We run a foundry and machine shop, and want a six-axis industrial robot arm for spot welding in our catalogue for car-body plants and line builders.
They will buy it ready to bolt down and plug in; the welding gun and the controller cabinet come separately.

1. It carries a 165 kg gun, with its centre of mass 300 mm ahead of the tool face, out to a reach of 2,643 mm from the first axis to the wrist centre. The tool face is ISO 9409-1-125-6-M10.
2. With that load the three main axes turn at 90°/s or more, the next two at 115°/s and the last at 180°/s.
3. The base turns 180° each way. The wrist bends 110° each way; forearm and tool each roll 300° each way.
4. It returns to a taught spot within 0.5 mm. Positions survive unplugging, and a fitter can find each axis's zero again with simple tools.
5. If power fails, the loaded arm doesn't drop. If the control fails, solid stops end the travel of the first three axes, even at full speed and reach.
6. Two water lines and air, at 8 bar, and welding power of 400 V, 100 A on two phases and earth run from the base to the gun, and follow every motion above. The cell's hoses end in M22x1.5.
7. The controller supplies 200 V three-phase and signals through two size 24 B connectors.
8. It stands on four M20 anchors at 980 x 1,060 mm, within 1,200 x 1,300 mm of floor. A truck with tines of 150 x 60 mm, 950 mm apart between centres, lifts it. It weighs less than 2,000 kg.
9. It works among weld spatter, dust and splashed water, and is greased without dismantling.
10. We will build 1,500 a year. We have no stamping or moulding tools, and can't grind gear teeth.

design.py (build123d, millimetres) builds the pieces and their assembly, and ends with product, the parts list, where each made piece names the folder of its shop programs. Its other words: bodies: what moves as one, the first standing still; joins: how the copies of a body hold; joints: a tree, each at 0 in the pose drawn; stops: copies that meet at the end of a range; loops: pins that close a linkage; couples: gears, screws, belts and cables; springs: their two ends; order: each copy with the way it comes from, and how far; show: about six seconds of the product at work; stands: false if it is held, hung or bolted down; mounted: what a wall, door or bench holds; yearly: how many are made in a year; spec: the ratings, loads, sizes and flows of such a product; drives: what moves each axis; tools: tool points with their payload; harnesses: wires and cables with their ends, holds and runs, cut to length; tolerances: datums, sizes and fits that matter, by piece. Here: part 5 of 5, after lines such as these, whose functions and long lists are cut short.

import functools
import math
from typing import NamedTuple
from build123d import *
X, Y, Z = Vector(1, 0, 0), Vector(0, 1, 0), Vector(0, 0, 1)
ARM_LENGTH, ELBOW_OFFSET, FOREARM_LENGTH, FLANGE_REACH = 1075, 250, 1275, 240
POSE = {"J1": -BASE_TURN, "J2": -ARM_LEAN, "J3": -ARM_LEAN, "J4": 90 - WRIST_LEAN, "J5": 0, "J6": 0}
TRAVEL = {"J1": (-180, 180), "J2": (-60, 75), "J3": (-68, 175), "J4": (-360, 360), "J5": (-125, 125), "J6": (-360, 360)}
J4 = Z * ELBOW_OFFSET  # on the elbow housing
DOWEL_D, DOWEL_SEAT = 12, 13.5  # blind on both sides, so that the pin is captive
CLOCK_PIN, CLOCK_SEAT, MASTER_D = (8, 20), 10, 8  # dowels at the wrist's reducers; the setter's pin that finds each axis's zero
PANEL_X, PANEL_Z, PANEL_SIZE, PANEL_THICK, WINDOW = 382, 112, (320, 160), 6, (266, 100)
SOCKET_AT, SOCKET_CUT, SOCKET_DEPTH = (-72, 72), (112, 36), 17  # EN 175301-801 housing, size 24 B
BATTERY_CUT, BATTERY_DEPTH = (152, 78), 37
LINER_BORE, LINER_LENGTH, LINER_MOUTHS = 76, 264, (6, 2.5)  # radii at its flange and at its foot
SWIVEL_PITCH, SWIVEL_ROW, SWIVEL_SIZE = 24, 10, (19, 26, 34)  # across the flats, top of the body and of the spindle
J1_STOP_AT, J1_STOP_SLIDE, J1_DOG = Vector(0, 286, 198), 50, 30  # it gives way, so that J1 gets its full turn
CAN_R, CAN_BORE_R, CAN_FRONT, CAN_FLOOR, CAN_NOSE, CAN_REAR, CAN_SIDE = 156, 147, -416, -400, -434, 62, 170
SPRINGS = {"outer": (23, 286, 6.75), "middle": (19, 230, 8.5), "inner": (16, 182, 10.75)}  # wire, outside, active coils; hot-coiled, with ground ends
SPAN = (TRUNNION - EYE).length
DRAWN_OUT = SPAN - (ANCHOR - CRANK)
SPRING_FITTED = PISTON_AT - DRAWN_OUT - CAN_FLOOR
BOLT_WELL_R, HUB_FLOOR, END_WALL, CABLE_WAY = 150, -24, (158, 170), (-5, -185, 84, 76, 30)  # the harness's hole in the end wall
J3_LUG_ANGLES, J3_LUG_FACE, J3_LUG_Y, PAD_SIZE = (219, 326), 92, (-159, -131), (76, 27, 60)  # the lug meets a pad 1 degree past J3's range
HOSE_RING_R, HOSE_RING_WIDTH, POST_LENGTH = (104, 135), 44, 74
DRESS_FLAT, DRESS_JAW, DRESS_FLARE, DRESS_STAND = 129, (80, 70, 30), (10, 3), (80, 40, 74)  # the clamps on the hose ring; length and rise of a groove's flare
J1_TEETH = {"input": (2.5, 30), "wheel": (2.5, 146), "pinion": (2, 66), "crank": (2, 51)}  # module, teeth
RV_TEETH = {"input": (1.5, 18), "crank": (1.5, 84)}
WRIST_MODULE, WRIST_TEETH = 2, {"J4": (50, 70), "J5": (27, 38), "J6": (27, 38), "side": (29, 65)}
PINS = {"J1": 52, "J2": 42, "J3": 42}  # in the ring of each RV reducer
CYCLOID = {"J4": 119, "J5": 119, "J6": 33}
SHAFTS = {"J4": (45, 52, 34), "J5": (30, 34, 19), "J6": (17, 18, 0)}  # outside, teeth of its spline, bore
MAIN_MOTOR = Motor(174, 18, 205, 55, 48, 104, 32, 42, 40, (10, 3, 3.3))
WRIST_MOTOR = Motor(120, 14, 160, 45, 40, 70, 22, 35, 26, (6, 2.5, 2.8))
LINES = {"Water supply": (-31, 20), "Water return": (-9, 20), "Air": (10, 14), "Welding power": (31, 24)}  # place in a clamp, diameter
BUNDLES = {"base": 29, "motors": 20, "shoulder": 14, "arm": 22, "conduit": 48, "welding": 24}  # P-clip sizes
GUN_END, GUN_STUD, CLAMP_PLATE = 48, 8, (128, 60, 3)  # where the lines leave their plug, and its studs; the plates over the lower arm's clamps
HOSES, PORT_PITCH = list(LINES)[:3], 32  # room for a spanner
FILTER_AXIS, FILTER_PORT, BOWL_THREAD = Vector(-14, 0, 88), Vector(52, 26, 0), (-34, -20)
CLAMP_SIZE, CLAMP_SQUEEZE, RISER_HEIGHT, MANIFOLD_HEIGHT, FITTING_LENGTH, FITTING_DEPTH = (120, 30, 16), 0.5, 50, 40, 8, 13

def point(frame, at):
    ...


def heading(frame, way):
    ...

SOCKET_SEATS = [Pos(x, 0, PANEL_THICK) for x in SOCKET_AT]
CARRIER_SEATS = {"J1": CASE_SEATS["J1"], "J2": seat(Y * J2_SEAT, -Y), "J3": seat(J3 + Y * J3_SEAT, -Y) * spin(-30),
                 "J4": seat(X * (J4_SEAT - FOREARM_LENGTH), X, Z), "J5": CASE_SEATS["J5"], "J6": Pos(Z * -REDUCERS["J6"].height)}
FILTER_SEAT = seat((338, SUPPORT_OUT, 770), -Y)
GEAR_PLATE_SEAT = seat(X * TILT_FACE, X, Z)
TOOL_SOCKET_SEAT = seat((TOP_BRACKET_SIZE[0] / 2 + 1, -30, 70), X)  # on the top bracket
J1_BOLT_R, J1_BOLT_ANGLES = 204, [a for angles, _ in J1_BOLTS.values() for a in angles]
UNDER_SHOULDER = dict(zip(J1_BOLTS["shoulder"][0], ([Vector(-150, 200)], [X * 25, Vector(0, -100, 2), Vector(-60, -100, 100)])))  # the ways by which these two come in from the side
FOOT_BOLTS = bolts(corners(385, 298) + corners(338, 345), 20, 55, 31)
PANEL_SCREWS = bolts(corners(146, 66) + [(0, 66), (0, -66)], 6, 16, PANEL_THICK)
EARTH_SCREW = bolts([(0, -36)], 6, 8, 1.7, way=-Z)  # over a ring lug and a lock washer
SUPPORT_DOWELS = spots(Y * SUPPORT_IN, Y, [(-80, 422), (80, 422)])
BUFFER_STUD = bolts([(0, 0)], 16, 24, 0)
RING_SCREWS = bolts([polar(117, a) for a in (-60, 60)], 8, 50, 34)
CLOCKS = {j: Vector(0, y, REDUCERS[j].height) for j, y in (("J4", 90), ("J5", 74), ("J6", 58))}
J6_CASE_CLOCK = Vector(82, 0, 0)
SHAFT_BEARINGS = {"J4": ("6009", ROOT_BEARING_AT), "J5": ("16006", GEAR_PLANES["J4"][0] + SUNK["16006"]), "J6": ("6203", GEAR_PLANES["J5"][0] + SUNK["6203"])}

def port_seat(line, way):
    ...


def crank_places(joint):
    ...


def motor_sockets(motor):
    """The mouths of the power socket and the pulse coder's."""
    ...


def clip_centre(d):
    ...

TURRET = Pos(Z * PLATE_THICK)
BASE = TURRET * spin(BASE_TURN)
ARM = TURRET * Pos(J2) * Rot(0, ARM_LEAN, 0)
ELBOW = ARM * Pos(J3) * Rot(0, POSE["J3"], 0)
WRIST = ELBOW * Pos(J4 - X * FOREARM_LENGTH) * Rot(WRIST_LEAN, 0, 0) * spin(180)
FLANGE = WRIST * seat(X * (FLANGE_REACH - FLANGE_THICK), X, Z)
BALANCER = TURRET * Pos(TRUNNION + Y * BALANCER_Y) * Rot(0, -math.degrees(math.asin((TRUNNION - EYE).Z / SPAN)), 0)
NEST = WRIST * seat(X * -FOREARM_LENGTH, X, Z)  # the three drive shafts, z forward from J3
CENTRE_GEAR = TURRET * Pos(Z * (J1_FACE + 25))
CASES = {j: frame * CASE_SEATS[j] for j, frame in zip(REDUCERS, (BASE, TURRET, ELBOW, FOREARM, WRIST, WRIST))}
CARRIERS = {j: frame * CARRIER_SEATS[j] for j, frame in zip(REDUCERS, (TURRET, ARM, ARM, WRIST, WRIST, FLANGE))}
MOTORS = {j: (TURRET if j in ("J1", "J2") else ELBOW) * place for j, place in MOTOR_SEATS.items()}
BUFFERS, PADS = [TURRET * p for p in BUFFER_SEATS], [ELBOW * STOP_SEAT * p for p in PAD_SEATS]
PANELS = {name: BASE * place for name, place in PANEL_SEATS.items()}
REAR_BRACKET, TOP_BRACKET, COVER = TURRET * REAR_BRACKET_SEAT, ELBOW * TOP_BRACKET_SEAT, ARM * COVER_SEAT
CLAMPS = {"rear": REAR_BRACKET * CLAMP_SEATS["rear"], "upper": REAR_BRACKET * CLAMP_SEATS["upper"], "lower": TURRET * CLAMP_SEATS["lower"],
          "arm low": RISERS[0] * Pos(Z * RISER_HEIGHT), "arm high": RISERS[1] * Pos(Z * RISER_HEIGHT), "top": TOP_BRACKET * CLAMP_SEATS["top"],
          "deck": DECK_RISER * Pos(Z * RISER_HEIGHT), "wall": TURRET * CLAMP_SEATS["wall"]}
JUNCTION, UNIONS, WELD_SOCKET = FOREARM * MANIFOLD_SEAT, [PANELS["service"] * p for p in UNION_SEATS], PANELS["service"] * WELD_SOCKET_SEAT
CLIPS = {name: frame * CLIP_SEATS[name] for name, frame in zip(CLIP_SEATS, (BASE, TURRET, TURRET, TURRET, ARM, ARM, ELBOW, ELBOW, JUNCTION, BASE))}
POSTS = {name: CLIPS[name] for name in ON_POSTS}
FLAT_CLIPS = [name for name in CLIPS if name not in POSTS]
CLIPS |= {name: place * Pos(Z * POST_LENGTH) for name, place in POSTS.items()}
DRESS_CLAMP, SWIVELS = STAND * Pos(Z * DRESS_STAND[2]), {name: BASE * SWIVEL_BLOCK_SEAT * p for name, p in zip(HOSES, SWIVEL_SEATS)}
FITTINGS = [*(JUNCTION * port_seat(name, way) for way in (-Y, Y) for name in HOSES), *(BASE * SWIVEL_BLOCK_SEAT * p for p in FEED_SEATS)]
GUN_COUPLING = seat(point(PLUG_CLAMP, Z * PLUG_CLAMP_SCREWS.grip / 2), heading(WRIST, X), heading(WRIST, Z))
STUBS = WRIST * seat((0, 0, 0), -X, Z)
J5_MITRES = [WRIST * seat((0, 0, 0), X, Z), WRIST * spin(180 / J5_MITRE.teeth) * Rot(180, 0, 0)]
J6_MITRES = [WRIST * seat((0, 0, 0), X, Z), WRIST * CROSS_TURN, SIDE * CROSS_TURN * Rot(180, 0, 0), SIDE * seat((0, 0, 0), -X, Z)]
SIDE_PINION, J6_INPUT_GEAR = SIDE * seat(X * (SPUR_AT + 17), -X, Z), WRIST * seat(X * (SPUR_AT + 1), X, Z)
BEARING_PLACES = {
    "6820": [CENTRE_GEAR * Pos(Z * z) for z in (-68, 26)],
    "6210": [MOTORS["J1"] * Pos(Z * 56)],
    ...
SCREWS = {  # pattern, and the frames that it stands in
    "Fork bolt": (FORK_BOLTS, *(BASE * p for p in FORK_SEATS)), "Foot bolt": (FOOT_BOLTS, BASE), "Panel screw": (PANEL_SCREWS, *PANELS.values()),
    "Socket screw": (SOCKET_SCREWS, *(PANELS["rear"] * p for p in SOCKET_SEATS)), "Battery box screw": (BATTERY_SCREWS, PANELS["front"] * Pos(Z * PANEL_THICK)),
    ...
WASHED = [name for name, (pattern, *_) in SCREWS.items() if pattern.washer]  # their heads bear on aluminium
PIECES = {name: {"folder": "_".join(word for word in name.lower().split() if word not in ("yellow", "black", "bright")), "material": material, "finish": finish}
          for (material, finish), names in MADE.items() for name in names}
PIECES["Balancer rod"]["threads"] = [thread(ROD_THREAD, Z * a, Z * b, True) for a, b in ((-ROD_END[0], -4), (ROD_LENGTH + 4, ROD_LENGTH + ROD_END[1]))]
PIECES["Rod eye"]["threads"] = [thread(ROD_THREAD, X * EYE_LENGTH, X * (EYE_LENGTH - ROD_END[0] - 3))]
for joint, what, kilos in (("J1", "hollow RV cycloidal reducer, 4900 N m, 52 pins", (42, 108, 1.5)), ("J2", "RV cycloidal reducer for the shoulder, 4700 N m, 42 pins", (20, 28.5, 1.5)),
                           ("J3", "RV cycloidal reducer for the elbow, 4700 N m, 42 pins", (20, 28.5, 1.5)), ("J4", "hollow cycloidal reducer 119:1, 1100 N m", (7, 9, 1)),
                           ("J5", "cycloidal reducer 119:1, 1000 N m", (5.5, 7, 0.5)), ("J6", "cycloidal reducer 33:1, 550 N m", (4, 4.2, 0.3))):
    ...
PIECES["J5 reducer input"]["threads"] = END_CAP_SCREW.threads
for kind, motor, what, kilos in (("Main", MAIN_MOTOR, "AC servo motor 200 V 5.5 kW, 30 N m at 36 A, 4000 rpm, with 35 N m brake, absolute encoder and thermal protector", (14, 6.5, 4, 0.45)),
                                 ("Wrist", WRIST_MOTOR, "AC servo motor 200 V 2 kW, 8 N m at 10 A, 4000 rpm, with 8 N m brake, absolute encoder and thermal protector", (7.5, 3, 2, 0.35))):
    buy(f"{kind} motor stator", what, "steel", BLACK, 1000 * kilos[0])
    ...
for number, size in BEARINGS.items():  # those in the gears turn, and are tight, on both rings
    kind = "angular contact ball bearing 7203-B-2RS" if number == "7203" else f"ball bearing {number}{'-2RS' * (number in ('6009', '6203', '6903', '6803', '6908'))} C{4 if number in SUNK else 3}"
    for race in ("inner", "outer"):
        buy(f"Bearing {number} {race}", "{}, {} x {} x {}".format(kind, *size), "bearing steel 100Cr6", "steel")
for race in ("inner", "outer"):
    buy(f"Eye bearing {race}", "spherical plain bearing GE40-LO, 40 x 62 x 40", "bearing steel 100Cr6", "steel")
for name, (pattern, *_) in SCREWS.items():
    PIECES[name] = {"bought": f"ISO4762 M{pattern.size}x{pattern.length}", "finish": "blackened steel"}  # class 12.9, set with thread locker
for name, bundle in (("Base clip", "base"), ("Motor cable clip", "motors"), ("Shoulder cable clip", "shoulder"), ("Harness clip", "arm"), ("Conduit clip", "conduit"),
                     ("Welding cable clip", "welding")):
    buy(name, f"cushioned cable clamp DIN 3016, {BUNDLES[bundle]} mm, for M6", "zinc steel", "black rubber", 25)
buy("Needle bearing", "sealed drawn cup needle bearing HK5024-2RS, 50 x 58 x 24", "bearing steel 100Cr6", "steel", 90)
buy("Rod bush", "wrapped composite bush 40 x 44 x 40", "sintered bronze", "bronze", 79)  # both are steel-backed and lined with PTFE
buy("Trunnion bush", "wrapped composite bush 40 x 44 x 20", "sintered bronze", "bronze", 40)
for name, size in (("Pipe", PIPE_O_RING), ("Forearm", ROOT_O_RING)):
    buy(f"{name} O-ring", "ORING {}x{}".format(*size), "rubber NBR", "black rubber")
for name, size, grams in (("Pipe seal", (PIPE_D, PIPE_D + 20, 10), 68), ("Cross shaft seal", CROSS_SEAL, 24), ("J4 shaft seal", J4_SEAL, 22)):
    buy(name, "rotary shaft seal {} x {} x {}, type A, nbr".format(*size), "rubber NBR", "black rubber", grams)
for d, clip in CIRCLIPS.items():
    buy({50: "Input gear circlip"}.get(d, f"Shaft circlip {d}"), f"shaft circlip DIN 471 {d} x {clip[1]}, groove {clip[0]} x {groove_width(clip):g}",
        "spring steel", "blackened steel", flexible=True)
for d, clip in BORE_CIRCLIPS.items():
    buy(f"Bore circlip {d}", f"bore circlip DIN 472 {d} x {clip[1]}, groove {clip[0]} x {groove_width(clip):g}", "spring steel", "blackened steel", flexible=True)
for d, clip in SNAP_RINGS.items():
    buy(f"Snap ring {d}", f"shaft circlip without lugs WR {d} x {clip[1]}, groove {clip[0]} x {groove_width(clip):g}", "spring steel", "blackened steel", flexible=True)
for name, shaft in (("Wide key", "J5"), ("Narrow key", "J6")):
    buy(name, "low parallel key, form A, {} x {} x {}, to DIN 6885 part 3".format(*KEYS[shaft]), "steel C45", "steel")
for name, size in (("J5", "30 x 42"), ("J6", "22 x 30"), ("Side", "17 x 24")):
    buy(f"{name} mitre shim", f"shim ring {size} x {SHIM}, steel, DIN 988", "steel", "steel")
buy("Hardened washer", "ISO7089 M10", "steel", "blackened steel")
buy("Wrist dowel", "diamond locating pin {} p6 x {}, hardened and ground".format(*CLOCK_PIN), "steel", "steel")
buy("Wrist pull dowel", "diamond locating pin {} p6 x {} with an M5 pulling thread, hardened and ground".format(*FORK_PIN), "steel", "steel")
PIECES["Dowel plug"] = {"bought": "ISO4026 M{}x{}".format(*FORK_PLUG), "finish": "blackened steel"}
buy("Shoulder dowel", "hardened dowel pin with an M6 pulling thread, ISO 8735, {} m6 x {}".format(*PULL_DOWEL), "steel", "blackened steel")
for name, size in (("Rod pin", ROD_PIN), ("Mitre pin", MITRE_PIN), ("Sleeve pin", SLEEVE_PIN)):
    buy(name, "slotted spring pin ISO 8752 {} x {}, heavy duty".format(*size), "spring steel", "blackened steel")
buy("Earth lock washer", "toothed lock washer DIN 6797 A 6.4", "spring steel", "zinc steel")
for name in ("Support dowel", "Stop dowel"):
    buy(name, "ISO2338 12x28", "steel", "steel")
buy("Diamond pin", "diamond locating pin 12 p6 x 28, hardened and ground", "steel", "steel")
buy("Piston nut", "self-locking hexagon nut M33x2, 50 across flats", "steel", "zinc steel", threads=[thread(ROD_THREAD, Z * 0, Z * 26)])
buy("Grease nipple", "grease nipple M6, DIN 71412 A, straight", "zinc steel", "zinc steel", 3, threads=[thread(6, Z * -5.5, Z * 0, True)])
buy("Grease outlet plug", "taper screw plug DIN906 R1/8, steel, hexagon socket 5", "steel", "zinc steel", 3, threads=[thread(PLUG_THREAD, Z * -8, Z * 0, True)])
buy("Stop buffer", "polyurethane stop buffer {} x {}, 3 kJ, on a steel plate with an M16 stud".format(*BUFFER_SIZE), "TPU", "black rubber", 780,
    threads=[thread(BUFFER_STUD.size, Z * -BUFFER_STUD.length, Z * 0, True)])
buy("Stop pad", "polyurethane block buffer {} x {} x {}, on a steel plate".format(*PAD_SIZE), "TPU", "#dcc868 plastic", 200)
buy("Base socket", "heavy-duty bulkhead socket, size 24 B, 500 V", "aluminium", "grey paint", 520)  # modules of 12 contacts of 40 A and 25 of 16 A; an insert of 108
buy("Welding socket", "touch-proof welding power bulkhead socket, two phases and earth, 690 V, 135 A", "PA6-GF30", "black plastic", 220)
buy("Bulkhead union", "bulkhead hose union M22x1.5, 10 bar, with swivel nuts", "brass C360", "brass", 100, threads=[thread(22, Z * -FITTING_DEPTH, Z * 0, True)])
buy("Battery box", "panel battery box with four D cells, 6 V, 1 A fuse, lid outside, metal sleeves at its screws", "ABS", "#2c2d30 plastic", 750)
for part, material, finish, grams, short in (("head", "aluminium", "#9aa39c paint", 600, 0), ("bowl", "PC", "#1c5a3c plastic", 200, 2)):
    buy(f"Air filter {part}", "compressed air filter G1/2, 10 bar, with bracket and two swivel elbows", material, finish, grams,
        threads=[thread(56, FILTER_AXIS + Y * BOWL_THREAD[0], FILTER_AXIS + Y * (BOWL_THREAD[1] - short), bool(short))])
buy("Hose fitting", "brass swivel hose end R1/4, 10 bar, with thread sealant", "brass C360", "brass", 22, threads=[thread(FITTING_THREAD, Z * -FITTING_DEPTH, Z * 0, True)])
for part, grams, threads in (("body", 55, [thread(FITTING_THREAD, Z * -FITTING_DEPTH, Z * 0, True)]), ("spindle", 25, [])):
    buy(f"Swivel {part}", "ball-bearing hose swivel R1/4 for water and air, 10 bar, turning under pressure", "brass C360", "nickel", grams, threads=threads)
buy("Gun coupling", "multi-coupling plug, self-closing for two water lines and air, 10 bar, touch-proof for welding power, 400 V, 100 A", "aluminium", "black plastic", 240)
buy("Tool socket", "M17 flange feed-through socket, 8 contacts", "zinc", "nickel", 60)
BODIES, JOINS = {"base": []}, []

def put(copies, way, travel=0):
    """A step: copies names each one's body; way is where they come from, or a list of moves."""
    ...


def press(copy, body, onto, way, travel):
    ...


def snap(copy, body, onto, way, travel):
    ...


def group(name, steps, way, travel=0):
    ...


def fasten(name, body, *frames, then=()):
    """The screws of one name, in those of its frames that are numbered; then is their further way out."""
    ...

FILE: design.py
def washers_of(name):
    count = len(SCREWS[name][0].points)
    return [f"Hardened washer-{WASHED.index(name) * count + k + 1}" for k in range(count)]


def fasten_round(name, body, sunk=0):
    """Bolts round the forearm or the wrist's neck, which come in from the side."""
    pattern, *frames = SCREWS[name]
    outward = [(at - AHEAD * at.dot(AHEAD)).normalized() * 130 for at in (p.position - NEST.position for p in pattern.places(*frames))]
    under = [put({copy: body}, [AHEAD * 16, way]) for copy, way in zip(washers_of(name), outward)] if pattern.washer else []
    return [*under, *(put({f"{name}-{k}": body}, [AHEAD * (pattern.length + sunk + 2), way]) for k, way in enumerate(outward, 1))]


def bearing(number, k, shaft, housing, way, travel, floats=False):
    """shaft and housing: the copy that a ring sits on, and its body. An outer ring that floats is a push fit in an H6 bore."""
    rings = [f"Bearing {number} {race}-{k}" for race in ("inner", "outer")]
    JOINS.extend([race, mate[0], "press"] for race, mate in zip(rings, (shaft,) if floats else (shaft, housing)))
    return put(dict(zip(rings, (shaft[1], housing[1]))), way, travel)


def keyed(gear, key, shaft, place, way):
    """A key goes into its shaft (the copy and its body) from the x of place, and the gear is pressed over it."""
    return [press(key, shaft[1], shaft[0], heading(place, X), 3), press(gear, shaft[1], shaft[0], way, 55)]


def j6_mitre(k, shaft):
    place = J6_MITRES[k - 1]
    way = heading(place, Z)
    return [*keyed(f"J6 mitre gear-{k}", f"Narrow key-{k}", shaft, place, way), put({f"End washer-{k}": shaft[1]}, way, 20), fasten("End screw", shaft[1], k)]


def reducer(joint, case, carrier, *gear_steps):  # its output face, and the gear plate under J6, go on with liquid sealant
    way = heading(CASES[joint], Z)
    inside = {f"{joint} crank gear-{k}": f"{joint} crank {k}" for k in (1, 2, 3)} if joint in PINS else {f"{joint} reducer input-1": f"{joint} input"}
    unit = put({f"{joint} reducer case-1": case, f"{joint} reducer carrier-1": carrier, **inside}, way, 260)
    steps = group(f"{joint} reducer", [unit, *gear_steps], way, 80) if gear_steps else [unit]
    return [put({f"{joint} O-ring-1": case}, way, 260), *steps, fasten(f"{joint} case bolt", case)]


def motor_of(joint):
    k = int(joint[1])
    return ("Main", k) if joint in PINS else ("Wrist", k - 3)


def servo(joint, body, gear, *extras):
    (kind, k), way, rotor = motor_of(joint), heading(MOTORS[joint], Z), f"{joint} rotor"
    unit = {f"{kind} motor {part}-{k}": body for part in ("stator", "brake", "encoder", "encoder board")} | {f"{kind} motor rotor-{k}": rotor}
    geared = group(f"{joint} input gear", [put({gear: rotor}, way, 60), *extras], way, 60) if extras else [put({gear: rotor}, way, 60)]
    steps = [put(unit, -way, 100), put({f"{kind} motor O-ring-{k}": body}, way, 60), *geared, fasten(f"{kind} draw bolt", rotor, k)]
    return [*group(f"{joint} motor", steps, -way, 130), fasten(f"{kind} motor bolt", body, k)]


def clipped(copy, body, name):
    way = heading(CLIPS[name], Z)
    if name in FLAT_CLIPS:
        return [put({copy: body}, way, 30), fasten("Clip screw", body, FLAT_CLIPS.index(name) + 1)]
    k = list(POSTS).index(name) + 1
    return [put({f"Clip post-{k}": body}, way, 30), put({copy: body}, way, 30), fasten("Post screw", body, k)]


def clamped(colour, k, body, name, screws, frame, *plate):
    way = heading(CLAMPS[name], Z)
    return [*(put({f"{colour} hose clamp-{n}": body}, way, 40) for n in (k, k + 1)), *(put({copy: body}, way, 40) for copy in plate), fasten(screws, body, frame)]


AHEAD, ABOVE, REARWARD = heading(WRIST, X), heading(WRIST, Z), heading(BALANCER, X)
SPRING_COPIES = [f"{which.capitalize()} spring-1" for which in SPRINGS]
BALANCER_STEPS = [  # closed in a guarded press; off the robot, the eye rests on the can's nose and keeps the springs in
    put({"Balancer can-1": "can"}, Z, 100),
    *(press(f"Rod bush-{k}", "can", "Balancer can-1", -REARWARD, 110) for k in (2, 1)),
    *(press(f"Trunnion bush-{k}", "can", "Balancer can-1", way, 30) for k, way in ((1, Y), (2, -Y))),
    put(dict.fromkeys(SPRING_COPIES, "can"), REARWARD, 480),
    *group("rod", [put({"Balancer rod-1": "rod"}, Z, 50), put({"Piston-1": "rod"}, REARWARD, 80), put({"Piston nut-1": "rod"}, REARWARD, 40)], REARWARD, 600),
    *group("eye", [put({"Rod eye-1": "rod"}, Z, 50), put({"Eye bearing outer-1": "rod", "Eye bearing inner-1": "arm"}, -Y, 50)], -REARWARD, 40),
    press("Rod pin-1", "rod", "Rod eye-1", -Y, 60),
    put({"Balancer cap-1": "can"}, REARWARD, 40), *(fasten("Cap screw", "can", k) for k in (1, 2, 3, 4))]
J5_STUB, J6_STUB, CROSS_SHAFT, SIDE_SHAFT = ("J5 stub shaft-1", "J5 shaft"), ("J6 stub shaft-1", "J6 shaft"), ("Cross shaft-1", "cross shaft"), ("Side shaft-1", "side shaft")
CARTRIDGE, CROSS_CARTRIDGE, FORK = ("Bearing cartridge-1", "wrist"), ("Cross cartridge-1", "wrist"), ("Tilting housing-1", "tilt")
# Every gear is pressed on at the bench, with its shaft's other end on the anvil.
CARTRIDGE_STEPS = [
    put({"Bearing cartridge-1": "wrist"}, Z, 50),
    *group("J5 stub", [put({"J5 stub shaft-1": "J5 shaft"}, Z, 50), bearing("6006", 1, J5_STUB, CARTRIDGE, AHEAD, 40)], AHEAD, 270),
    snap("Bore circlip 55-1", "wrist", "Bearing cartridge-1", AHEAD, 30), bearing("6908", 1, J5_STUB, CARTRIDGE, -AHEAD, 30, floats=True),
    *keyed("J5 mitre gear-1", "Wide key-3", J5_STUB, STUBS, AHEAD), press("Mitre pin-1", "J5 shaft", "J5 mitre gear-1", -ABOVE, 20),
    *group("J6 stub", [put({"J6 stub shaft-1": "J6 shaft"}, Z, 50), bearing("6803", 1, J6_STUB, J5_STUB, -AHEAD, 30, floats=True),
                       press("J6 sleeve-1", "J6 shaft", "J6 stub shaft-1", -AHEAD, 30), press("Sleeve pin-1", "J6 shaft", "J6 stub shaft-1", ABOVE, 30)], -AHEAD, 310),
    put({"J6 mitre shim-1": "J5 shaft"}, AHEAD, 30), bearing("6903", 1, J6_STUB, ("J5 mitre gear-1", "J5 shaft"), AHEAD, 30), *j6_mitre(1, J6_STUB)]
CROSS_STEPS = [
    put({"Cross cartridge-1": "wrist"}, Z, 50), bearing("6816", 1, CROSS_CARTRIDGE, FORK, ABOVE, 40, floats=True),
    *group("cross shaft", [put({"Cross shaft-1": "cross shaft"}, Z, 50), *(bearing("7203", k, CROSS_SHAFT, CROSS_CARTRIDGE, way, 40) for k, way in ((1, ABOVE), (2, -ABOVE)))], -ABOVE, 60),
    snap("Bore circlip 40-1", "wrist", "Cross cartridge-1", -ABOVE, 30),
    *j6_mitre(2, CROSS_SHAFT), *j6_mitre(3, CROSS_SHAFT)]
SIDE_STEPS = [
    put({"Side shaft-1": "side shaft"}, Z, 50), bearing("6006", 2, SIDE_SHAFT, FORK, -AHEAD, 60, floats=True), bearing("6206", 1, SIDE_SHAFT, FORK, AHEAD, 50),
    snap("Shaft circlip 30-2", "side shaft", "Side shaft-1", AHEAD, 30), put({"Side mitre shim-1": "side shaft"}, -AHEAD, 30),
    *j6_mitre(4, SIDE_SHAFT)]
FORK_STEPS = [put({"Tilting housing-1": "tilt"}, Z, 50), press("Cross shaft seal-1", "tilt", "Tilting housing-1", -ABOVE, 100), press("Wrist dowel-3", "tilt", "Tilting housing-1", AHEAD, 20)]
FLANGE_STEPS = [put({"Tool flange-1": "flange"}, Z, 50), press("Wrist dowel-2", "flange", "Tool flange-1", -AHEAD, 20)]  # with the tool face on the anvil

WRIST_STEPS = [
    put({"Wrist body-1": "wrist"}, Z, 100), *group("cartridge", CARTRIDGE_STEPS, -AHEAD, 300), fasten("Cartridge screw", "wrist"),
    *reducer("J5", "wrist", "tilt", put({"J5 mitre shim-1": "J5 input"}, -ABOVE, 30),
             *keyed("J5 mitre gear-2", "Wide key-4", ("J5 reducer input-1", "J5 input"), J5_MITRES[1], -ABOVE),
             put({"End cap-1": "J5 input"}, -ABOVE, 30), fasten("End cap screw", "J5 input")),
    *group("tilting housing", FORK_STEPS, AHEAD, 240), press("Centring plug-1", "tilt", "Tilting housing-1", ABOVE, 60), press("Wrist pull dowel-1", "tilt", "Tilting housing-1", ABOVE, 60),
    put({"Dowel plug-1": "tilt"}, ABOVE, 30), put(dict.fromkeys(washers_of("J5 output bolt"), "tilt"), ABOVE, 30), fasten("J5 output bolt", "tilt"),
    *group("cross cartridge", CROSS_STEPS, -ABOVE, 130), fasten("Cross cartridge screw", "wrist"),
    *group("side shaft", SIDE_STEPS, AHEAD, 140), snap("Bore circlip 62-1", "tilt", "Tilting housing-1", AHEAD, 40),
    *keyed("Side pinion-1", "Narrow key-6", SIDE_SHAFT, SIDE_PINION, AHEAD),  # an anvil reaches its shaft through the open gear case
    snap("Shaft circlip 17-3", "side shaft", "Side shaft-1", AHEAD, 30),
    put({"Gear plate-1": "tilt"}, AHEAD, 30), fasten("Gear plate screw", "tilt"),
    *reducer("J6", "tilt", "flange", *keyed("J6 input gear-1", "Narrow key-7", ("J6 reducer input-1", "J6 input"), J6_INPUT_GEAR, -AHEAD),
             snap("Shaft circlip 17-4", "J6 input", "J6 reducer input-1", -AHEAD, 30)),
    put({"Wrist gasket-1": "tilt"}, -ABOVE, 30), put({"Wrist cover-1": "tilt"}, -ABOVE, 30), fasten("Wrist cover screw", "tilt"),
    *group("tool flange", FLANGE_STEPS, AHEAD, 30), fasten("J6 output bolt", "flange")]


def shaft_steps(joint, body, housing, travel, clip, key, ring):
    """A long shaft goes in from the elbow end with its bearing; its gear follows while the front end is still free for the anvil."""
    (number, _), shaft = SHAFT_BEARINGS[joint], f"{joint} shaft-1"
    steps = [put({shaft: body}, Z, 50), snap(f"Shaft circlip {SHAFTS[joint][0]}-1", body, shaft, -AHEAD, 90), bearing(number, 1, (shaft, body), housing, -AHEAD, 90)]
    return [*group(f"{joint} shaft", steps, -AHEAD, travel), snap(clip, housing[1], housing[0], -AHEAD, 70),
            *keyed(f"{joint} gear-1", key, (shaft, body), NEST, -AHEAD), snap(ring, body, shaft, -AHEAD, 40)]


FOREARM_STEPS = [
    put({"Forearm-1": "elbow"}, Z, 100), press("J4 shaft seal-1", "elbow", "Forearm-1", AHEAD, 60),
    *shaft_steps("J4", "J4 input", ("Forearm-1", "elbow"), 610, "Bore circlip 75-1", "Wide key-1", "Snap ring 45-1"),
    *shaft_steps("J5", "J5 shaft", ("J4 gear-1", "J4 input"), 740, "Bore circlip 55-2", "Wide key-2", "Snap ring 30-1"),
    *shaft_steps("J6", "J6 shaft", ("J5 gear-1", "J5 shaft"), 810, "Bore circlip 40-2", "Narrow key-5", "Shaft circlip 17-2"),
    *reducer("J4", "elbow", "wrist"), press("Wrist dowel-1", "wrist", "J4 reducer carrier-1", AHEAD, 20),
    *group("wrist", WRIST_STEPS, AHEAD, 80), *fasten_round("J4 output bolt", "wrist")]
ORDER = [  # the robot is built and wired on a stand that leaves its base open below, and is set on its plate last
    put({"Base-1": "base"}, Z, 50), *clipped("Base clip-1", "base", "base"), *clipped("Welding cable clip-2", "base", "cores"), put({"Grease outlet plug-1": "base"}, heading(BASE, -Y), 20),
    *group("pipe", [put({"Cable pipe-1": "base"}, Z, 50), put({"Pipe O-ring-1": "base"}, -Z, 20)], Z, 130), fasten("Pipe screw", "base"), *reducer("J1", "base", "turret"),
    *group("centre gear", [put({"Centre pinion-1": "centre gear"}, Z, 50), put({"Centre wheel-1": "centre gear"}, Z, 50), fasten("Centre wheel screw", "centre gear"),
                           bearing("6820", 1, ("Centre pinion-1", "centre gear"), ("J1 reducer carrier-1", "turret"), -Z, 20, floats=True),
                           bearing("6820", 2, ("Centre pinion-1", "centre gear"), ("Turret-1", "turret"), Z, 20, floats=True)], Z, 150),
    put({"J1 stop-1": "J1 stop"}, Z, 60), put({"Crush tube-1": "base", "Crush tube-2": "base"}, Z, 60), fasten("Crush tube screw", "base"),
    put({"Stop gib-1": "base"}, Z, 60), fasten("Gib bolt", "base"),
    *group("turret", [put({"Turret-1": "turret"}, Z, 50), press("Pipe seal-1", "turret", "Turret-1", -Z, 130)], Z, 160),
    *(put({f"J1 output bolt-{k}": "turret"}, [Z * 100, *(heading(TURRET, way) for way in UNDER_SHOULDER.get(angle, [Z * 80]))])
      for k, angle in reversed(list(enumerate(J1_BOLT_ANGLES, 1)))),
    press("Pipe liner-1", "base", "Cable pipe-1", Z, LINER_LENGTH + 10),
    *group("swivel block", [put({"Swivel block-1": "base"}, Z, 50), *(put({f"Hose fitting-{6 + k}": "base"}, heading(FITTINGS[-1], Z), 20) for k in (2, 1, 3)),
                            *(put({f"Swivel body-{k}": "base", f"Swivel spindle-{k}": f"swivel {k}"}, Z, 20) for k in (2, 1, 3))], -Z, 80), fasten("Swivel block screw", "base"),
    *clipped("Harness clip-1", "turret", "deck"), put({"Clamp riser-3": "turret"}, Z, 40),
    *clamped("Yellow", 7, "turret", "deck", "Deck clamp screw", 1), *clamped("Yellow", 9, "turret", "wall", "Clamp screw", 5),
    put({"Grease nipple-1": "turret"}, Z, 20), put({"Grease nipple-2": "turret", "Grease outlet plug-2": "turret"}, Y, 20),
    *reducer("J2", "turret", "arm"), *(put({f"Stop buffer-{k}": "turret"}, [heading(p, Z) * (BUFFER_STUD.length + 2), Y * -120]) for k, p in enumerate(BUFFERS, 1)),
    put({"Lower arm-1": "arm"}, -Y, 400), fasten("J2 output bolt", "arm"), fasten("J2 outer bolt", "arm"), press("Needle bearing-1", "arm", "Lower arm-1", -Y, 40),
    *servo("J2", "turret", "Input gear-1"),
    *group("balancer", BALANCER_STEPS, [REARWARD * 130, Y * -420]), put({"Trunnion pin-1": "turret"}, Y, 80), fasten("Trunnion screw", "turret", 1),
    # The pin goes in with the arm upright, and a spacer between the eye and the can's nose
    put({"Crank pin-1": "arm"}, -Y, 130), put({"Grease nipple-8": "arm"}, -Y, 130), fasten("Crank pin screw", "arm"),
    *(press(pin, "turret", "Turret-1", -Y, 30) for pin in ("Support dowel-1", "Diamond pin-1")), put({"Side support-1": "turret"}, -Y, 100),
    fasten("Support bolt", "turret", then=[Y * 520]),
    *servo("J1", "turret", "J1 input gear-1", bearing("6210", 1, ("J1 input gear-1", "J1 rotor"), ("Turret-1", "turret"), Z, 80, floats=True), put({"Input gear circlip-1": "J1 rotor"}, Z, 60)),
    *clipped("Motor cable clip-1", "turret", "motors"), *clipped("Shoulder cable clip-1", "turret", "shoulder"),
    put({"Shoulder pin-1": "turret", "Trunnion pin-2": "turret"}, -Y, 90), fasten("Shoulder pin screw", "turret"), fasten("Trunnion screw", "turret", 2),
    *(press(f"Shoulder dowel-{k}", "turret", "Side support-1", -Y, 40) for k in (1, 2)),
    press("Access plug-1", "turret", "Side support-1", -Y, 30), fasten("Blanking screw", "turret"),
    *group("elbow", [put({"Elbow housing-1": "elbow"}, Z, 50), *reducer("J3", "elbow", "arm"), press("Stop dowel-1", "elbow", "Elbow housing-1", -Y, 80),
                     put({"J3 stop-1": "elbow"}, -Y, 80), fasten("Stop bolt", "elbow"), put({"Stop pad-1": "elbow", "Stop pad-2": "elbow"}, -Y, 60),
                     *(fasten("Buffer bolt", "elbow", k, then=[heading(p, Z) * PAD_SIZE[2]]) for k, p in enumerate(PADS, 1))], Y, 120),
    fasten("J3 output bolt", "arm"), fasten("J3 outer bolt", "arm"), *servo("J3", "elbow", "Input gear-2"),
    put({"Forearm O-ring-1": "elbow"}, AHEAD, 20), *group("forearm", FOREARM_STEPS, AHEAD, 150), *fasten_round("Forearm bolt", "elbow"),
    *(step for j in CYCLOID for step in servo(j, "elbow", f"{j} pinion-1")),
    put({f"Grease {part}-{k}": "elbow" for part in ("nipple", "outlet plug") for k in (3, 4)}, Y, 20),
    put({"Grease nipple-5": "elbow"}, Z, 20), put({"Grease outlet plug-5": "elbow"}, -Z, 20), put({"Grease nipple-6": "tilt"}, ABOVE, 20),
    put({"Grease nipple-7": "tilt", "Grease outlet plug-6": "wrist", "Grease outlet plug-7": "tilt"}, heading(WRIST, -Y), 20),
    *clipped("Harness clip-2", "arm", "arm low"), *clipped("Conduit clip-1", "arm", "arm high"),
    put({"Gearbox gasket-1": "elbow"}, -Y, 30), put({"Gearbox cover-1": "elbow"}, -Y, 30), fasten("Gearbox cover screw", "elbow"),
    *clipped("Conduit clip-2", "elbow", "elbow side"), *clipped("Harness clip-3", "elbow", "elbow top"),
    *group("connector panel", [put({"Connector panel-1": "base"}, Z, 50), put({"Base socket-1": "base", "Base socket-2": "base"}, heading(BASE, X), 30),
                               fasten("Socket screw", "base"), put({"Earth lock washer-1": "base"}, heading(BASE, -X), 10), fasten("Earth screw", "base")], heading(BASE, X), 60), fasten("Panel screw", "base", 1),
    put({"Front cover-1": "base"}, heading(BASE, -X), 60), fasten("Panel screw", "base", 2), put({"Battery box-1": "base"}, heading(BASE, -X), 60), fasten("Battery box screw", "base"),
    put({"Arm cover-1": "arm"}, -Y, 80), fasten("Arm cover screw", "arm"), put({"Cable guard-1": "turret"}, -Y, 200), fasten("Guard screw", "turret"),
    put({"Rear bracket-1": "turret"}, -Y, 40), fasten("Rear bracket screw", "turret"), put({"Top bracket-1": "elbow"}, Z, 60), fasten("Top bracket screw", "elbow"),
    put({"Valve mount-1": "elbow"}, heading(ELBOW, -X), 40), fasten("Valve mount screw", "elbow"),
    put({"Tool socket-1": "elbow"}, AHEAD, 30), fasten("Tool socket screw", "elbow"),
    put({"Air filter head-1": "turret"}, -Y, 40), fasten("Filter screw", "turret"), put({"Air filter bowl-1": "turret"}, -Z, 30),
    put({"Junction block-1": "elbow"}, Z, 40), fasten("Junction screw", "elbow"), *clipped("Welding cable clip-1", "elbow", "junction"),
    *(put({f"Hose fitting-{len(HOSES) * side + n + 1}": "elbow" for n in range(len(HOSES))}, heading(JUNCTION, way), 20) for side, way in enumerate((-Y, Y))),
    put({"Hose ring-1": "wrist"}, ABOVE, 150), put({"Hose ring-2": "wrist"}, -ABOVE, 150), *fasten_round("Ring screw", "wrist", HOSE_RING_WIDTH - RING_SCREWS.grip),
    *(put({copy: "wrist"}, ABOVE, 40) for copy in ("Dress stand-1", "Dress clamp-1", "Dress clamp-2")), fasten("Dress clamp screw", "wrist"),
    *(put({copy: "wrist"}, -ABOVE, 40) for copy in ("Dress clamp-3", "Gun coupling-1", "Dress clamp-4")), fasten("Plug clamp screw", "wrist"),
    put({"Neck cover-1": "wrist"}, [heading(WRIST, Y) * 10, AHEAD * 40, heading(WRIST, Y) * 100]),
    put({"Clamp riser-1": "arm", "Clamp riser-2": "arm"}, -Y, 40),
    *clamped("Yellow", 1, "turret", "rear", "Clamp screw", 1), *clamped("Black", 1, "turret", "upper", "Clamp screw", 2), *clamped("Yellow", 3, "turret", "lower", "Clamp screw", 3),
    *clamped("Bright", 1, "arm", "arm low", "Riser screw", 1, "Bright clamp plate-1"), *clamped("Yellow", 5, "arm", "arm high", "Riser screw", 2, "Yellow clamp plate-1"),
    *clamped("Black", 3, "elbow", "top", "Clamp screw", 4),
    *group("service panel", [put({"Service panel-1": "base"}, Z, 50), put({f"Bulkhead union-{k}": "base" for k in (1, 2, 3)} | {"Welding socket-1": "base"}, heading(BASE, Y), 30),
                             fasten("Welding socket screw", "base")], heading(BASE, Y), 60), fasten("Panel screw", "base", 3),
    *group("floor plate", [put({"Floor plate-1": "base"}, Z, 50), put({f"Fork pocket-{k}": "base" for k in (1, 2, 3, 4)}, Z, 150),
                           *(fasten("Fork bolt", "base", *pair, then=[heading(BASE, way) * 220]) for pair, way in (((1, 4), X), ((2, 3), -X)))], -Z, 150),
    *(put({f"Foot bolt-{k}": "base"}, [Z * (FOOT_BOLTS.length + 8), heading(BASE, at.normalized()) * 20, Z * 100, heading(BASE, at)]) for k, at in enumerate(FOOT_BOLTS.points, 1))]
JOINS += [["Eye bearing outer-1", "Rod eye-1", "press"], ["Input gear circlip-1", "J1 input gear-1", "snap"], ["Neck cover-1", "Wrist body-1", "glue"]]


# ================================================================ Joints and drives

def hinge(name, on, moves, frame, way=Z):
    limits = {"range": [end - POSE[name] for end in TRAVEL[name]]} if name in TRAVEL else {}
    return {"name": name, "type": "hinge", "on": on, "moves": moves, "at": frame.position, "axis": heading(frame, way), **limits}


JOINTS = [hinge("J1", "base", "turret", CASES["J1"]), hinge("J2", "turret", "arm", ARM, -Y), hinge("J3", "arm", "elbow", ELBOW, Y),
          hinge("J4", "elbow", "wrist", CASES["J4"]), hinge("J5", "wrist", "tilt", WRIST), hinge("J6", "tilt", "flange", FLANGE),
          hinge("trunnion", "turret", "can", BALANCER, Y) | {"range": [-31, 31]},
          {"name": "stroke", "type": "slide", "on": "can", "moves": "rod", "at": point(BALANCER, X * CAN_NOSE), "axis": -REARWARD, "range": [-DRAWN_OUT - 1, 207 - DRAWN_OUT]},
          {"name": "J1 stop", "type": "slide", "on": "base", "moves": "J1 stop", "at": point(BASE, J1_STOP_AT), "axis": heading(BASE, X), "range": [-J1_STOP_SLIDE, J1_STOP_SLIDE],
           "holds_by": "load"}]  # the turret's dog pushes it along over the last 8 degrees each way
COUPLES = []


def geared(body, on, frame, drive, ratio, follower, driver, **more):
    JOINTS.append(hinge(body, on, body, frame))
    COUPLES.append({"follows": body, "drive": drive, "ratio": ratio, "between": [follower, driver], **more})


for joint, carrier, output in (("J1", "turret", "carrier"), ("J2", "arm", "carrier"), ("J3", "arm", "case")):
    for k, place in enumerate(crank_places(joint), 1):
        geared(f"{joint} crank {k}", carrier, CARRIERS[joint] * place, joint, -PINS[joint], f"{joint} crank gear-{k}", f"{joint} reducer {output}-1", unit=True)
geared("centre gear", "turret", CENTRE_GEAR, "J1 crank 1", -J1_TEETH["crank"][1] / J1_TEETH["pinion"][1], "Centre pinion-1", "J1 crank gear-1")
geared("J1 rotor", "turret", MOTORS["J1"], "centre gear", J1_TEETH["wheel"][1] / J1_TEETH["input"][1], "J1 input gear-1", "Centre wheel-1")
for k, (joint, body) in enumerate((("J2", "turret"), ("J3", "elbow")), 1):  # the cranks also go round with the carrier
    geared(f"{joint} rotor", body, MOTORS[joint], f"{joint} crank 1", -RV_TEETH["crank"][1] / RV_TEETH["input"][1] - 1 / PINS[joint], f"Input gear-{k}", f"{joint} crank gear-1")
# Each wrist train is given with the axes before it at rest. The J5 shaft also turns with J4, and the J6 shaft with J4 and J5, which the controller makes up for
geared("J4 input", "elbow", CASES["J4"], "J4", -CYCLOID["J4"], "J4 reducer input-1", "J4 reducer carrier-1", unit=True)
geared("J5 input", "tilt", CASES["J5"], "J5", -CYCLOID["J5"] - 1, "J5 reducer input-1", "J5 reducer carrier-1", unit=True)  # it runs in the carrier
geared("J5 shaft", "elbow", CASES["J4"], "J5 input", CYCLOID["J5"] / (CYCLOID["J5"] + 1), "J5 mitre gear-1", "J5 mitre gear-2")
geared("J6 input", "tilt", CASES["J6"], "J6", -CYCLOID["J6"], "J6 reducer input-1", "J6 reducer carrier-1", unit=True)
geared("side shaft", "tilt", BEARING_PLACES["6206"][0], "J6 input", -WRIST_TEETH["side"][1] / WRIST_TEETH["side"][0], "Side pinion-1", "J6 input gear-1")
geared("cross shaft", "tilt", BEARING_PLACES["7203"][1], "side shaft", -1, "J6 mitre gear-3", "J6 mitre gear-4")
geared("J6 shaft", "elbow", CASES["J4"], "cross shaft", -1, "J6 mitre gear-1", "J6 mitre gear-2")
for joint, shaft in (("J4", "J4 input"), ("J5", "J5 shaft"), ("J6", "J6 shaft")):
    geared(f"{joint} rotor", "elbow", MOTORS[joint], shaft, -WRIST_TEETH[joint][1] / WRIST_TEETH[joint][0], f"{joint} pinion-1", f"{joint} gear-1")
# The spindles are free: each hose, which is clamped on the turret, takes its own round with it and so isn't wrung by J1
JOINTS += [hinge(f"swivel {k}", "base", f"swivel {k}", place) | {"slack": True} for k, place in enumerate(SWIVELS.values(), 1)]

RATINGS = {"J1": (4600, 12000, 105), "J2": (4700, 11700, 105), "J3": (4700, 11700, 105), "J4": (1000, 2500, 130), "J5": (980, 2400, 130), "J6": (540, 1350, 210)}
DRIVES = [{"joint": j, "by": ["{} motor {part}-{}".format(*motor_of(j), part=part) for part in ("stator", "rotor")], "rated": rated, "peak": peak, "speed": speed, "brake": True,
           **{"J5": {"with": "J4"}, "J6": {"with": "J5"}}.get(j, {})} for j, (rated, peak, speed) in RATINGS.items()]


# ================================================================ Wiring
# The controller stands in a cabinet of its own, and plugs into the two base sockets.
#   Power socket:  six-axis amplifier, 3 x 200 V: 36 A to each main motor on 10 mm2, 10 A to each wrist motor on 1.5 mm2, as loose cores in sleeves, which bear J1's twist;
#                  brake output, 90 V DC, 0.4 A a brake, in the same sleeves. The stop circuit cuts both, and the brakes close.
#   Signal socket: 5 V, 0.3 A and serial data for each encoder; 24 V, 1 A and six signals for the tool socket; the battery's voltage, for its alarm.
#   Battery box:   6 V, fused, through two splices to the six encoders, which keep count while the controller is off or unplugged.
#   Service panel: water, air, and 400 V, 100 A on two phases and earth, 3 x 35 mm2, from the cell's weld timer and its breaker; they rise through the J1 pipe.

def plug(copy, by, frame, at, out, **more):
    return {"on": copy, "by": by, "at": point(frame, at), "out": heading(frame, out), **more}


def motor_plugs(joint):
    kind, k = motor_of(joint)
    power, coder = motor_sockets(MAIN_MOTOR if kind == "Main" else WRIST_MOTOR)
    marks = {"exit": heading(MOTORS[joint], Z), "keyed": f"{joint} on a marker sleeve"}
    return {f"{joint} power": plug(f"{kind} motor stator-{k}", "M40 6" if kind == "Main" else "M23 6", MOTORS[joint], power, X, **marks),
            f"{joint} coder": plug(f"{kind} motor encoder-{k}", "M17 8", MOTORS[joint], coder, X, **marks)}


def motor_wires(joint):
    (size, amps), first = (10, 36) if joint in PINS else (1.5, 10), 6 * (int(joint[1]) - 1)
    power = [(f"{joint} U", size, "brown", amps), (f"{joint} V", size, "black", amps), (f"{joint} W", size, "grey", amps), ("PE", size, "green-yellow", 0),
             (f"{joint} BK+", 0.5, "red", 0.4), (f"{joint} BK-", 0.5, "blue", 0.4)]
    return [[net, f"power.{first + k}", f"{joint} power.{k}", f"{mm2} mm2 PTFE {colour}", load] for k, (net, mm2, colour, load) in enumerate(power, 1)]


def battery_wires(net, splice, pin, colour):
    return [[net, f"battery.{pin}", f"{splice}.1", f"0.5 mm2 PTFE {colour}", 0.01],
            *([net, f"{splice}.1", end, f"0.25 mm2 PTFE {colour}", 0.001] for end in (f"signal.{32 + pin}", *(f"{joint} coder.{4 + pin}" for joint in TRAVEL)))]


def coder_cable(joint):
    first = 4 * (int(joint[1]) - 1)
    cores = [("+5V", "red", 0.3), ("0V", "black", 0.3), (f"{joint} SD", "white", 0.02), (f"{joint} SD*", "brown", 0.02)]
    return {"kind": "4x0.25 screened twisted-pair robot cable", "d": 5.3, "from": "signal", "to": f"{joint} coder",
            "cores": [[net, str(first + k), str(k), *rest] for k, (net, *rest) in enumerate(cores, 1)]}


def clip_hold(copy, name, bundle):
    return {name: {"by": copy, "at": point(CLIPS[name], clip_centre(BUNDLES[bundle])), "along": heading(CLIPS[name], Y)}}


def breakout(frame, at, along):
    return {"at": point(frame, at), "along": heading(frame, Vector(along).normalized())}


def led(frame, *points):
    return [point(frame, p) for p in points]


def covered(cover, *via):
    return {"via": list(via), "cover": cover}


SOCKETS = [PANELS["rear"] * place for place in SOCKET_SEATS]
ROBOT_HARNESS = {
    "name": "Robot", "after": f"Clip screw-{FLAT_CLIPS.index('elbow top') + 1}",
    "ends": {"power": plug("Base socket-1", "lead", SOCKETS[0], Z * -SOCKET_DEPTH, -Z), "signal": plug("Base socket-2", "lead", SOCKETS[1], Z * -SOCKET_DEPTH, -Z),
             "earth": plug("Earth screw-1", "ring M6", PANELS["rear"], EARTH_SCREW.points[0], Y, row=heading(PANELS["rear"], -Z)),
             "battery": plug("Battery box-1", "spade 4.8", PANELS["front"], (0, -12, PANEL_THICK - BATTERY_DEPTH), -Z, pitch=20),
             **{name: {"by": "splice", **breakout(BASE, (x, -120, 14), X)} for name, x in (("plus", 20), ("minus", 70))},
             "tool": plug("Tool socket-1", "M17 8", TOP_BRACKET * TOOL_SOCKET_SEAT, Z * -14, -Z, keyed="by its insert"),
             **{name: end for joint in TRAVEL for name, end in motor_plugs(joint).items()}},
    "holds": {**clip_hold("Base clip-1", "base", "base"), **clip_hold("Motor cable clip-1", "motors", "motors"), **clip_hold("Shoulder cable clip-1", "shoulder", "shoulder"),
              **clip_hold("Harness clip-1", "deck", "arm"), **clip_hold("Harness clip-2", "arm low", "arm"), **clip_hold("Conduit clip-1", "arm high", "conduit"),
              **clip_hold("Conduit clip-2", "elbow side", "conduit"), **clip_hold("Harness clip-3", "elbow top", "arm")},
    "runs": [covered("grey sleeve", "power", 235, "base"), covered("grey sleeve", "signal", 235, "base"), ["power", 110, "earth"],
             covered("grey sleeve", "battery", 420, *led(BASE, (-200, -90, 30)), "plus"), ["plus", 50, "minus"], covered("grey sleeve", "minus", 330, *led(BASE, (250, -110, 20), (285, -40, 28)), "base"),
             covered("grey sleeve", "base", 1080, *led(BASE, (120, -50, 25), (40, -72, 20), (-18, -58, 60), (-13, -23, 130)),
                     *led(TURRET, (22, -16, 270), (22, 12, 390), (60, 52, 470), (130, 74, 462), (188, 110, 420)), "motors"),
             covered("sleeve", "motors", 270, *led(TURRET, (190, 240, 425), (155, 240, 500)), "J1 power"),
             covered("sleeve", "motors", 420, *led(TURRET, (205, 250, 450), (205, 235, 660)), "J1 coder"),
             covered("ties", "motors", 335, *led(TURRET, (170, 285, 404), (80, 330, 402)), "shoulder"),
             covered("sleeve", "shoulder", 430, *led(TURRET, (-150, 310, 430), (-280, 290, 560)), "J2 power"),
             covered("sleeve", "shoulder", 455, *led(TURRET, (-170, 380, 415), (-290, 500, 520)), "J2 coder"),
             covered("grey sleeve", "base", 920, *led(BASE, (125, -75, 25), (20, -100, 14), (-60, -45, 45), (-26, 0, 130)), *led(TURRET, (-20, -16, 390), (-25, -70, 470)), "deck"),
             covered("grey sleeve", "deck", 930, *led(TURRET, (-220, -195, 495), (-285, -200, 590), (-235, -198, 730)), *led(ARM, (*CABLE_WAY[:2], END_WALL[0])), "arm low"),
             covered("grey sleeve", "arm low", 160, "arm high"),
             covered("grey conduit 36", "arm high", 975, *led(ARM, (-85, -200, 730), (-80, -255, 815)), *led(ELBOW, (-160, -345, -70), (-235, -310, 50), (-315, -240, 160)), "elbow side"),
             covered("grey sleeve", "elbow side", 360, *led(ELBOW, (-300, -205, 335), (-238, -110, 375)), "elbow top"),
             covered("sleeve", "elbow top", 590, *led(ELBOW, (-235, 150, 350), (-235, 190, 230), (-215, 120, 30)), "J3 power"),
             covered("sleeve", "elbow top", 540, *led(ELBOW, (-245, 160, 360), (-215, 200, 200), (-130, 220, 30)), "J3 coder"),
             covered("sleeve", "elbow top", 400, *led(ELBOW, (-225, 165, 355), (-190, 205, 220)), "J4 power"),
             covered("sleeve", "elbow top", 460, *led(ELBOW, (-210, 170, 365), (-150, 215, 240), (-40, 180, 165)), "J4 coder"),
             covered("sleeve", "elbow top", 260, *led(ELBOW, (-215, 130, 365), (-150, 175, 305)), "J5 power"),
             covered("sleeve", "elbow top", 360, *led(ELBOW, (-195, 160, 380), (-90, 205, 330), (-10, 165, 295)), "J5 coder"),
             covered("sleeve", "elbow top", 330, *led(ELBOW, (-195, 90, 378), (-140, 45, 380), (-125, -45, 360)), "J6 power"),
             covered("sleeve", "elbow top", 380, *led(ELBOW, (-190, 95, 380), (-90, 20, 365), (-20, -55, 350)), "J6 coder"),
             ["elbow top", 320, *led(ELBOW, (-205, 100, 390), (-160, 50, 415), (-190, -12, 420)), "tool"]],
    "wires": [["PE", "power.37", "earth.1", "10 mm2 PTFE green-yellow"], *(wire for joint in TRAVEL for wire in motor_wires(joint)),
              *battery_wires("+6V", "plus", 1, "pink"), *battery_wires("0VB", "minus", 2, "grey")],
    "cables": [*map(coder_cable, TRAVEL),
               {"kind": "8x0.25 screened robot cable", "from": "signal", "to": "tool",
                "cores": [[net, str(24 + k), str(k), colour, 1 if k < 3 else 0.1] for k, (net, colour) in enumerate(zip(
                    ("+24V", "0V", "RI1", "RI2", "RI3", "RO1", "RO2", "RO3"), ("red", "blue", "white", "brown", "green", "yellow", "grey", "pink")), 1)]}]}

LINE_KINDS = {"Water supply": "blue water hose", "Water return": "blue water hose", "Air": "white air hose", "Welding power": "black 3x35 welding robot cable"}  # the hoses are ordered for 10 bar
JAWS = dict(zip(CLAMPS, (f"{colour} hose clamp-{k}" for colour, k in (("Yellow", 2), ("Black", 2), ("Yellow", 4), ("Bright", 2), ("Yellow", 6), ("Black", 4), ("Yellow", 8), ("Yellow", 10)))))
# The flat pack from hold to hold: free length of its middle, what a line gains for each mm that it lies off the middle, and the way
PACK = [("deck", "wall", 400, 0.6, led(TURRET, (350, 40, 460), (375, 140, 510), (315, 165, 595))),
        ("wall", "rear", 1150, -1.0, led(TURRET, (305, 160, 780), (430, 165, 860), (580, 50, 920), (670, -160, 960), (705, -330, 1030), (712, -390, 1150))),
        ("rear", "upper", 408, 0, led(TURRET, (500, -380, 1190), (370, -345, 1130))),
        ("upper", "lower", 745, -1.3, led(TURRET, (272, -335, 930), (238, -340, 775), (165, -340, 650), (50, -330, 580))),
        ("lower", "arm low", 865, -2.1, led(TURRET, (-250, -330, 583), (-365, -335, 640), (-412, -335, 750), (-380, -335, 870), (-280, -330, 985))),
        ("arm low", "arm high", 296, 0, []),
        ("arm high", "top", 1140, 0.8, led(ELBOW, (-150, -330, -205), (-30, -335, -115), (32, -330, 20), (22, -305, 155), (-50, -240, 290), (-148, -125, 415))),
        ("top", "forearm", 272, 0, [])]
OWN_LENGTHS = {("Water return", "top"): 1150, ("Air", "top"): 1210, ("Air", "wall"): 398}
IN_PIPE = {"Water supply": ((6, 26), 615, 295), "Water return": ((10, 4), 620, 305), "Air": ((28, -8), 610, 318)}  # place at the top; free lengths after the swivel and before it
BEFORE_PLATE = f"Panel screw-{len(PANELS) * len(PANEL_SCREWS.points)}"  # the lines are laid while the base is open below


def beside(points, offset):
    """The way of a line that lies offset from the middle of the flat pack."""
    along = [b - a for a, b in zip([*points[:1], *points], [*points[1:], *points[-1:]])]
    return [p + Y.cross(way).normalized() * offset for p, way in zip(points, along)]


def fitting(side, name):
    k = len(HOSES) * side + HOSES.index(name)
    return plug(f"Hose fitting-{k + 1}", "fitting", FITTINGS[k], Z * FITTING_LENGTH, Z)


def union(name):
    k = HOSES.index(name)
    return plug(f"Bulkhead union-{k + 1}", "fitting", UNIONS[k], Z * -FITTING_DEPTH, -Z)


def swivel(name):
    return plug(f"Swivel spindle-{HOSES.index(name) + 1}", "fitting", SWIVELS[name], Z * SWIVEL_SIZE[2], Z)


def through_j1(name):
    """From its swivel, which takes J1's turn, up the lined pipe."""
    (x, y), length, _ = IN_PIPE[name]
    return ["swivel", length, *led(TURRET, (x, y, 360), (90, -LINES[name][0], 470)), "deck"]


def in_pack(name, stretches):
    """The holds and runs of one line along stretches of the pack."""
    x, places = LINES[name][0], {place for stretch in stretches for place in stretch[:2]}
    return ({place: {"by": jaw, "at": point(CLAMPS[place], (x, 0, CLAMP_SIZE[2])), "along": heading(CLAMPS[place], Y)} for place, jaw in JAWS.items() if place in places},
            [[start, OWN_LENGTHS.get((name, end), round(length + gain * x)), *beside(way, x), end] for start, end, length, gain, way in stretches])


def line_between(name, start, end):
    return {"kind": LINE_KINDS[name], "d": LINES[name][1], "from": start, "to": end}


def hose(title, name, ends, stretches, *more):
    holds, runs = in_pack(name, stretches)
    return {"name": title, "after": BEFORE_PLATE, "ends": ends, "holds": holds, "runs": [*runs, *more], "cables": [line_between(name, *ends)]}


def filter_port(side):
    return plug("Air filter head-1", "fitting", TURRET * FILTER_SEAT, FILTER_AXIS + FILTER_PORT * side, Y * side)


DRESS_HOSES = [*(hose(f"{name} in the base", name, {"panel": union(name), "block": fitting(2, name)}, [], ["panel", IN_PIPE[name][2], point(FITTINGS[6 + k], (0, 0, 60)), "block"])
                 for k, name in enumerate(HOSES)),
               *(hose(name, name, {"swivel": swivel(name), "forearm": fitting(0, name)}, PACK, through_j1(name)) for name in HOSES[:2]),
               hose("Air to the filter", "Air", {"swivel": swivel("Air"), "filter": filter_port(1)}, PACK[:3], ["upper", 275, "filter"], through_j1("Air")),
               hose("Filtered air", "Air", {"filter": filter_port(-1), "forearm": fitting(0, "Air")}, PACK[4:],
                    ["filter", 465, *led(TURRET, (230, -380, 635), (60, -335, 578)), "lower"])]
CABLE_HOLDS, CABLE_RUNS = in_pack("Welding power", [*PACK[:-1], ("top", "junction", 285, 0, [])])
WELDING_CORES = list(enumerate((("L1", "brown", 100), ("L2", "black", 100), ("PE", "green-yellow", 0)), 1))  # they cross J1 as three single cores, in a coil round its axis
WRIST_DRESS = {  # a turn round the forearm for J4, and a loop round the wrist; its plug is clipped back until a gun is fitted
    "name": "Welding cable and wrist dress", "after": BEFORE_PLATE,
    "ends": {"panel": plug("Welding socket-1", "lead", WELD_SOCKET, Z * -SOCKET_DEPTH, -Z, fitted_in_place=True),
             "jacket": {"by": "strip", "body": "turret", **breakout(CLAMPS["deck"], (LINES["Welding power"][0], 45, CLAMP_SIZE[2]), Y)},
             **{name: fitting(1, name) for name in HOSES}, "gun": plug("Gun coupling-1", "mould", GUN_COUPLING, Z * GUN_END, Z)},
    "holds": {**CABLE_HOLDS, **clip_hold("Welding cable clip-1", "junction", "welding"), "tied": breakout(ELBOW, (-655, -135, 300), (0, -1, -2)),
              **clip_hold("Welding cable clip-2", "cores", "welding"), "ring": {"by": "Dress clamp-2", **breakout(DRESS_CLAMP, Z * DRESS_JAW[2], Y)}},
    "runs": [["panel", 170, "cores"],
             ["cores", 1310, *led(BASE, (-150, 50, 25), (-165, -70, 30), (-90, -160, 20), (5, -150, 35), (10, -60, 60), (5, -25, 130)), *led(TURRET, (8, -24, 360), (90, -31, 452)), "deck"],
             ["deck", 45, "jacket"], ["jacket", 375, *CABLE_RUNS[0][2:]], *CABLE_RUNS[1:], ["junction", 255, "tied"],
             *([name, round(212 + 0.8 * port_seat(name, Y).position.X), "tied"] for name in HOSES),
             covered("orange sleeve", "tied", 2080, *led(ELBOW, (-655, -175, 160), (-620, -120, 20), (-500, 30, -50), (-470, 200, 50), (-610, 230, 270), (-790, 110, 440)), "ring"),
             covered("orange spiral", "ring", 1690, *led(ELBOW * Pos(J4), (-1157, -20, 275), (-1290, 0, 320), (-1440, 0, 300), (-1580, 0, 215), (-1670, 10, 98), (-1700, 30, -24),
                                                          (-1660, 50, -170), (-1540, 70, -255), (-1380, 80, -250), (-1220, 80, -190)), "gun")],
    "cables": [*(line_between(name, name, "gun") for name in HOSES),
               *({"kind": "1x35 robot cable", "d": 11.5, "from": "panel", "to": "jacket", "cores": [[net, str(k), str(k), *rest]]} for k, (net, *rest) in WELDING_CORES),
               line_between("Welding power", "jacket", "gun") | {"cores": [[net, str(k), str(k), *rest] for k, (net, *rest) in WELDING_CORES]}]}
HARNESSES = [ROBOT_HARNESS, *DRESS_HOSES, WRIST_DRESS]

# Dowel holes are reamed in the set-up that cuts their pilot or their mate.
DOWEL_HOLES = {"Tilting housing": [point(GEAR_PLATE_SEAT, J6_CASE_CLOCK - Z * CLOCK_SEAT / 2)], "Tool flange": [point(CARRIER_SEATS["J6"], CLOCKS["J6"] + Z * CLOCK_SEAT / 2)],
               "Turret": [p + Y * DOWEL_SEAT / 2 for p in SUPPORT_DOWELS], "Side support": [p - Y * DOWEL_SEAT / 2 for p in SUPPORT_DOWELS]}

product = {
    "name": "Six-axis industrial robot arm, 165 kg, dressed for spot welding",
    "yearly": 1500,
    "pieces": PIECES, "bodies": BODIES, "joins": JOINS, "joints": JOINTS, "couples": COUPLES, "drives": DRIVES, "order": ORDER, "harnesses": HARNESSES,
    "stops": [{"joint": "J1 stop", "at": side * J1_STOP_SLIDE, "between": ["J1 stop-1", f"Crush tube-{k}"]} for k, side in ((1, 1), (2, -1))],
    "loops": [{"between": ["rod", "arm"], "at": point(BALANCER, X * -SPAN), "axis": Y}],
    "springs": [{"copy": name, "from": ["can", point(BALANCER, X * CAN_FLOOR)], "to": ["rod", point(BALANCER, X * (CAN_FLOOR + SPRING_FITTED))]}
                for name in SPRING_COPIES],
    "tools": [{"on": "Tool flange-1", "at": point(WRIST, X * FLANGE_REACH), "payload_kg": 165}],
    "tolerances": {name: {"features": [{"at": p, "size": "H7", "position": 0.05} for p in holes]} for name, holes in DOWEL_HOLES.items()},
    "stands": False, "mounted": ["Floor plate-1"],
    "show": [{"move": {"J1": 60, "J2": 62, "J3": 12, "J4": -78, "J5": 35, "J6": 40}, "seconds": 1.6},
             {"move": {"J1": 42, "J2": 68, "J3": 26, "J4": -50, "J5": 50, "J6": 90}, "seconds": 0.9},
             {"move": {"J1": 20, "J2": 56, "J3": 36, "J4": -20, "J5": -30, "J6": 20}, "seconds": 1.1},
             {"move": {"J1": -15, "J2": 45, "J3": 5, "J4": 25, "J5": 30, "J6": -45}, "seconds": 1.1},
             {"move": dict.fromkeys(TRAVEL, 0), "seconds": 1.3}],
    "spec": {"grams": 1300000 + 340000, "volts": 200},  # the robot, and an estimate for the floor plate with its pockets
}
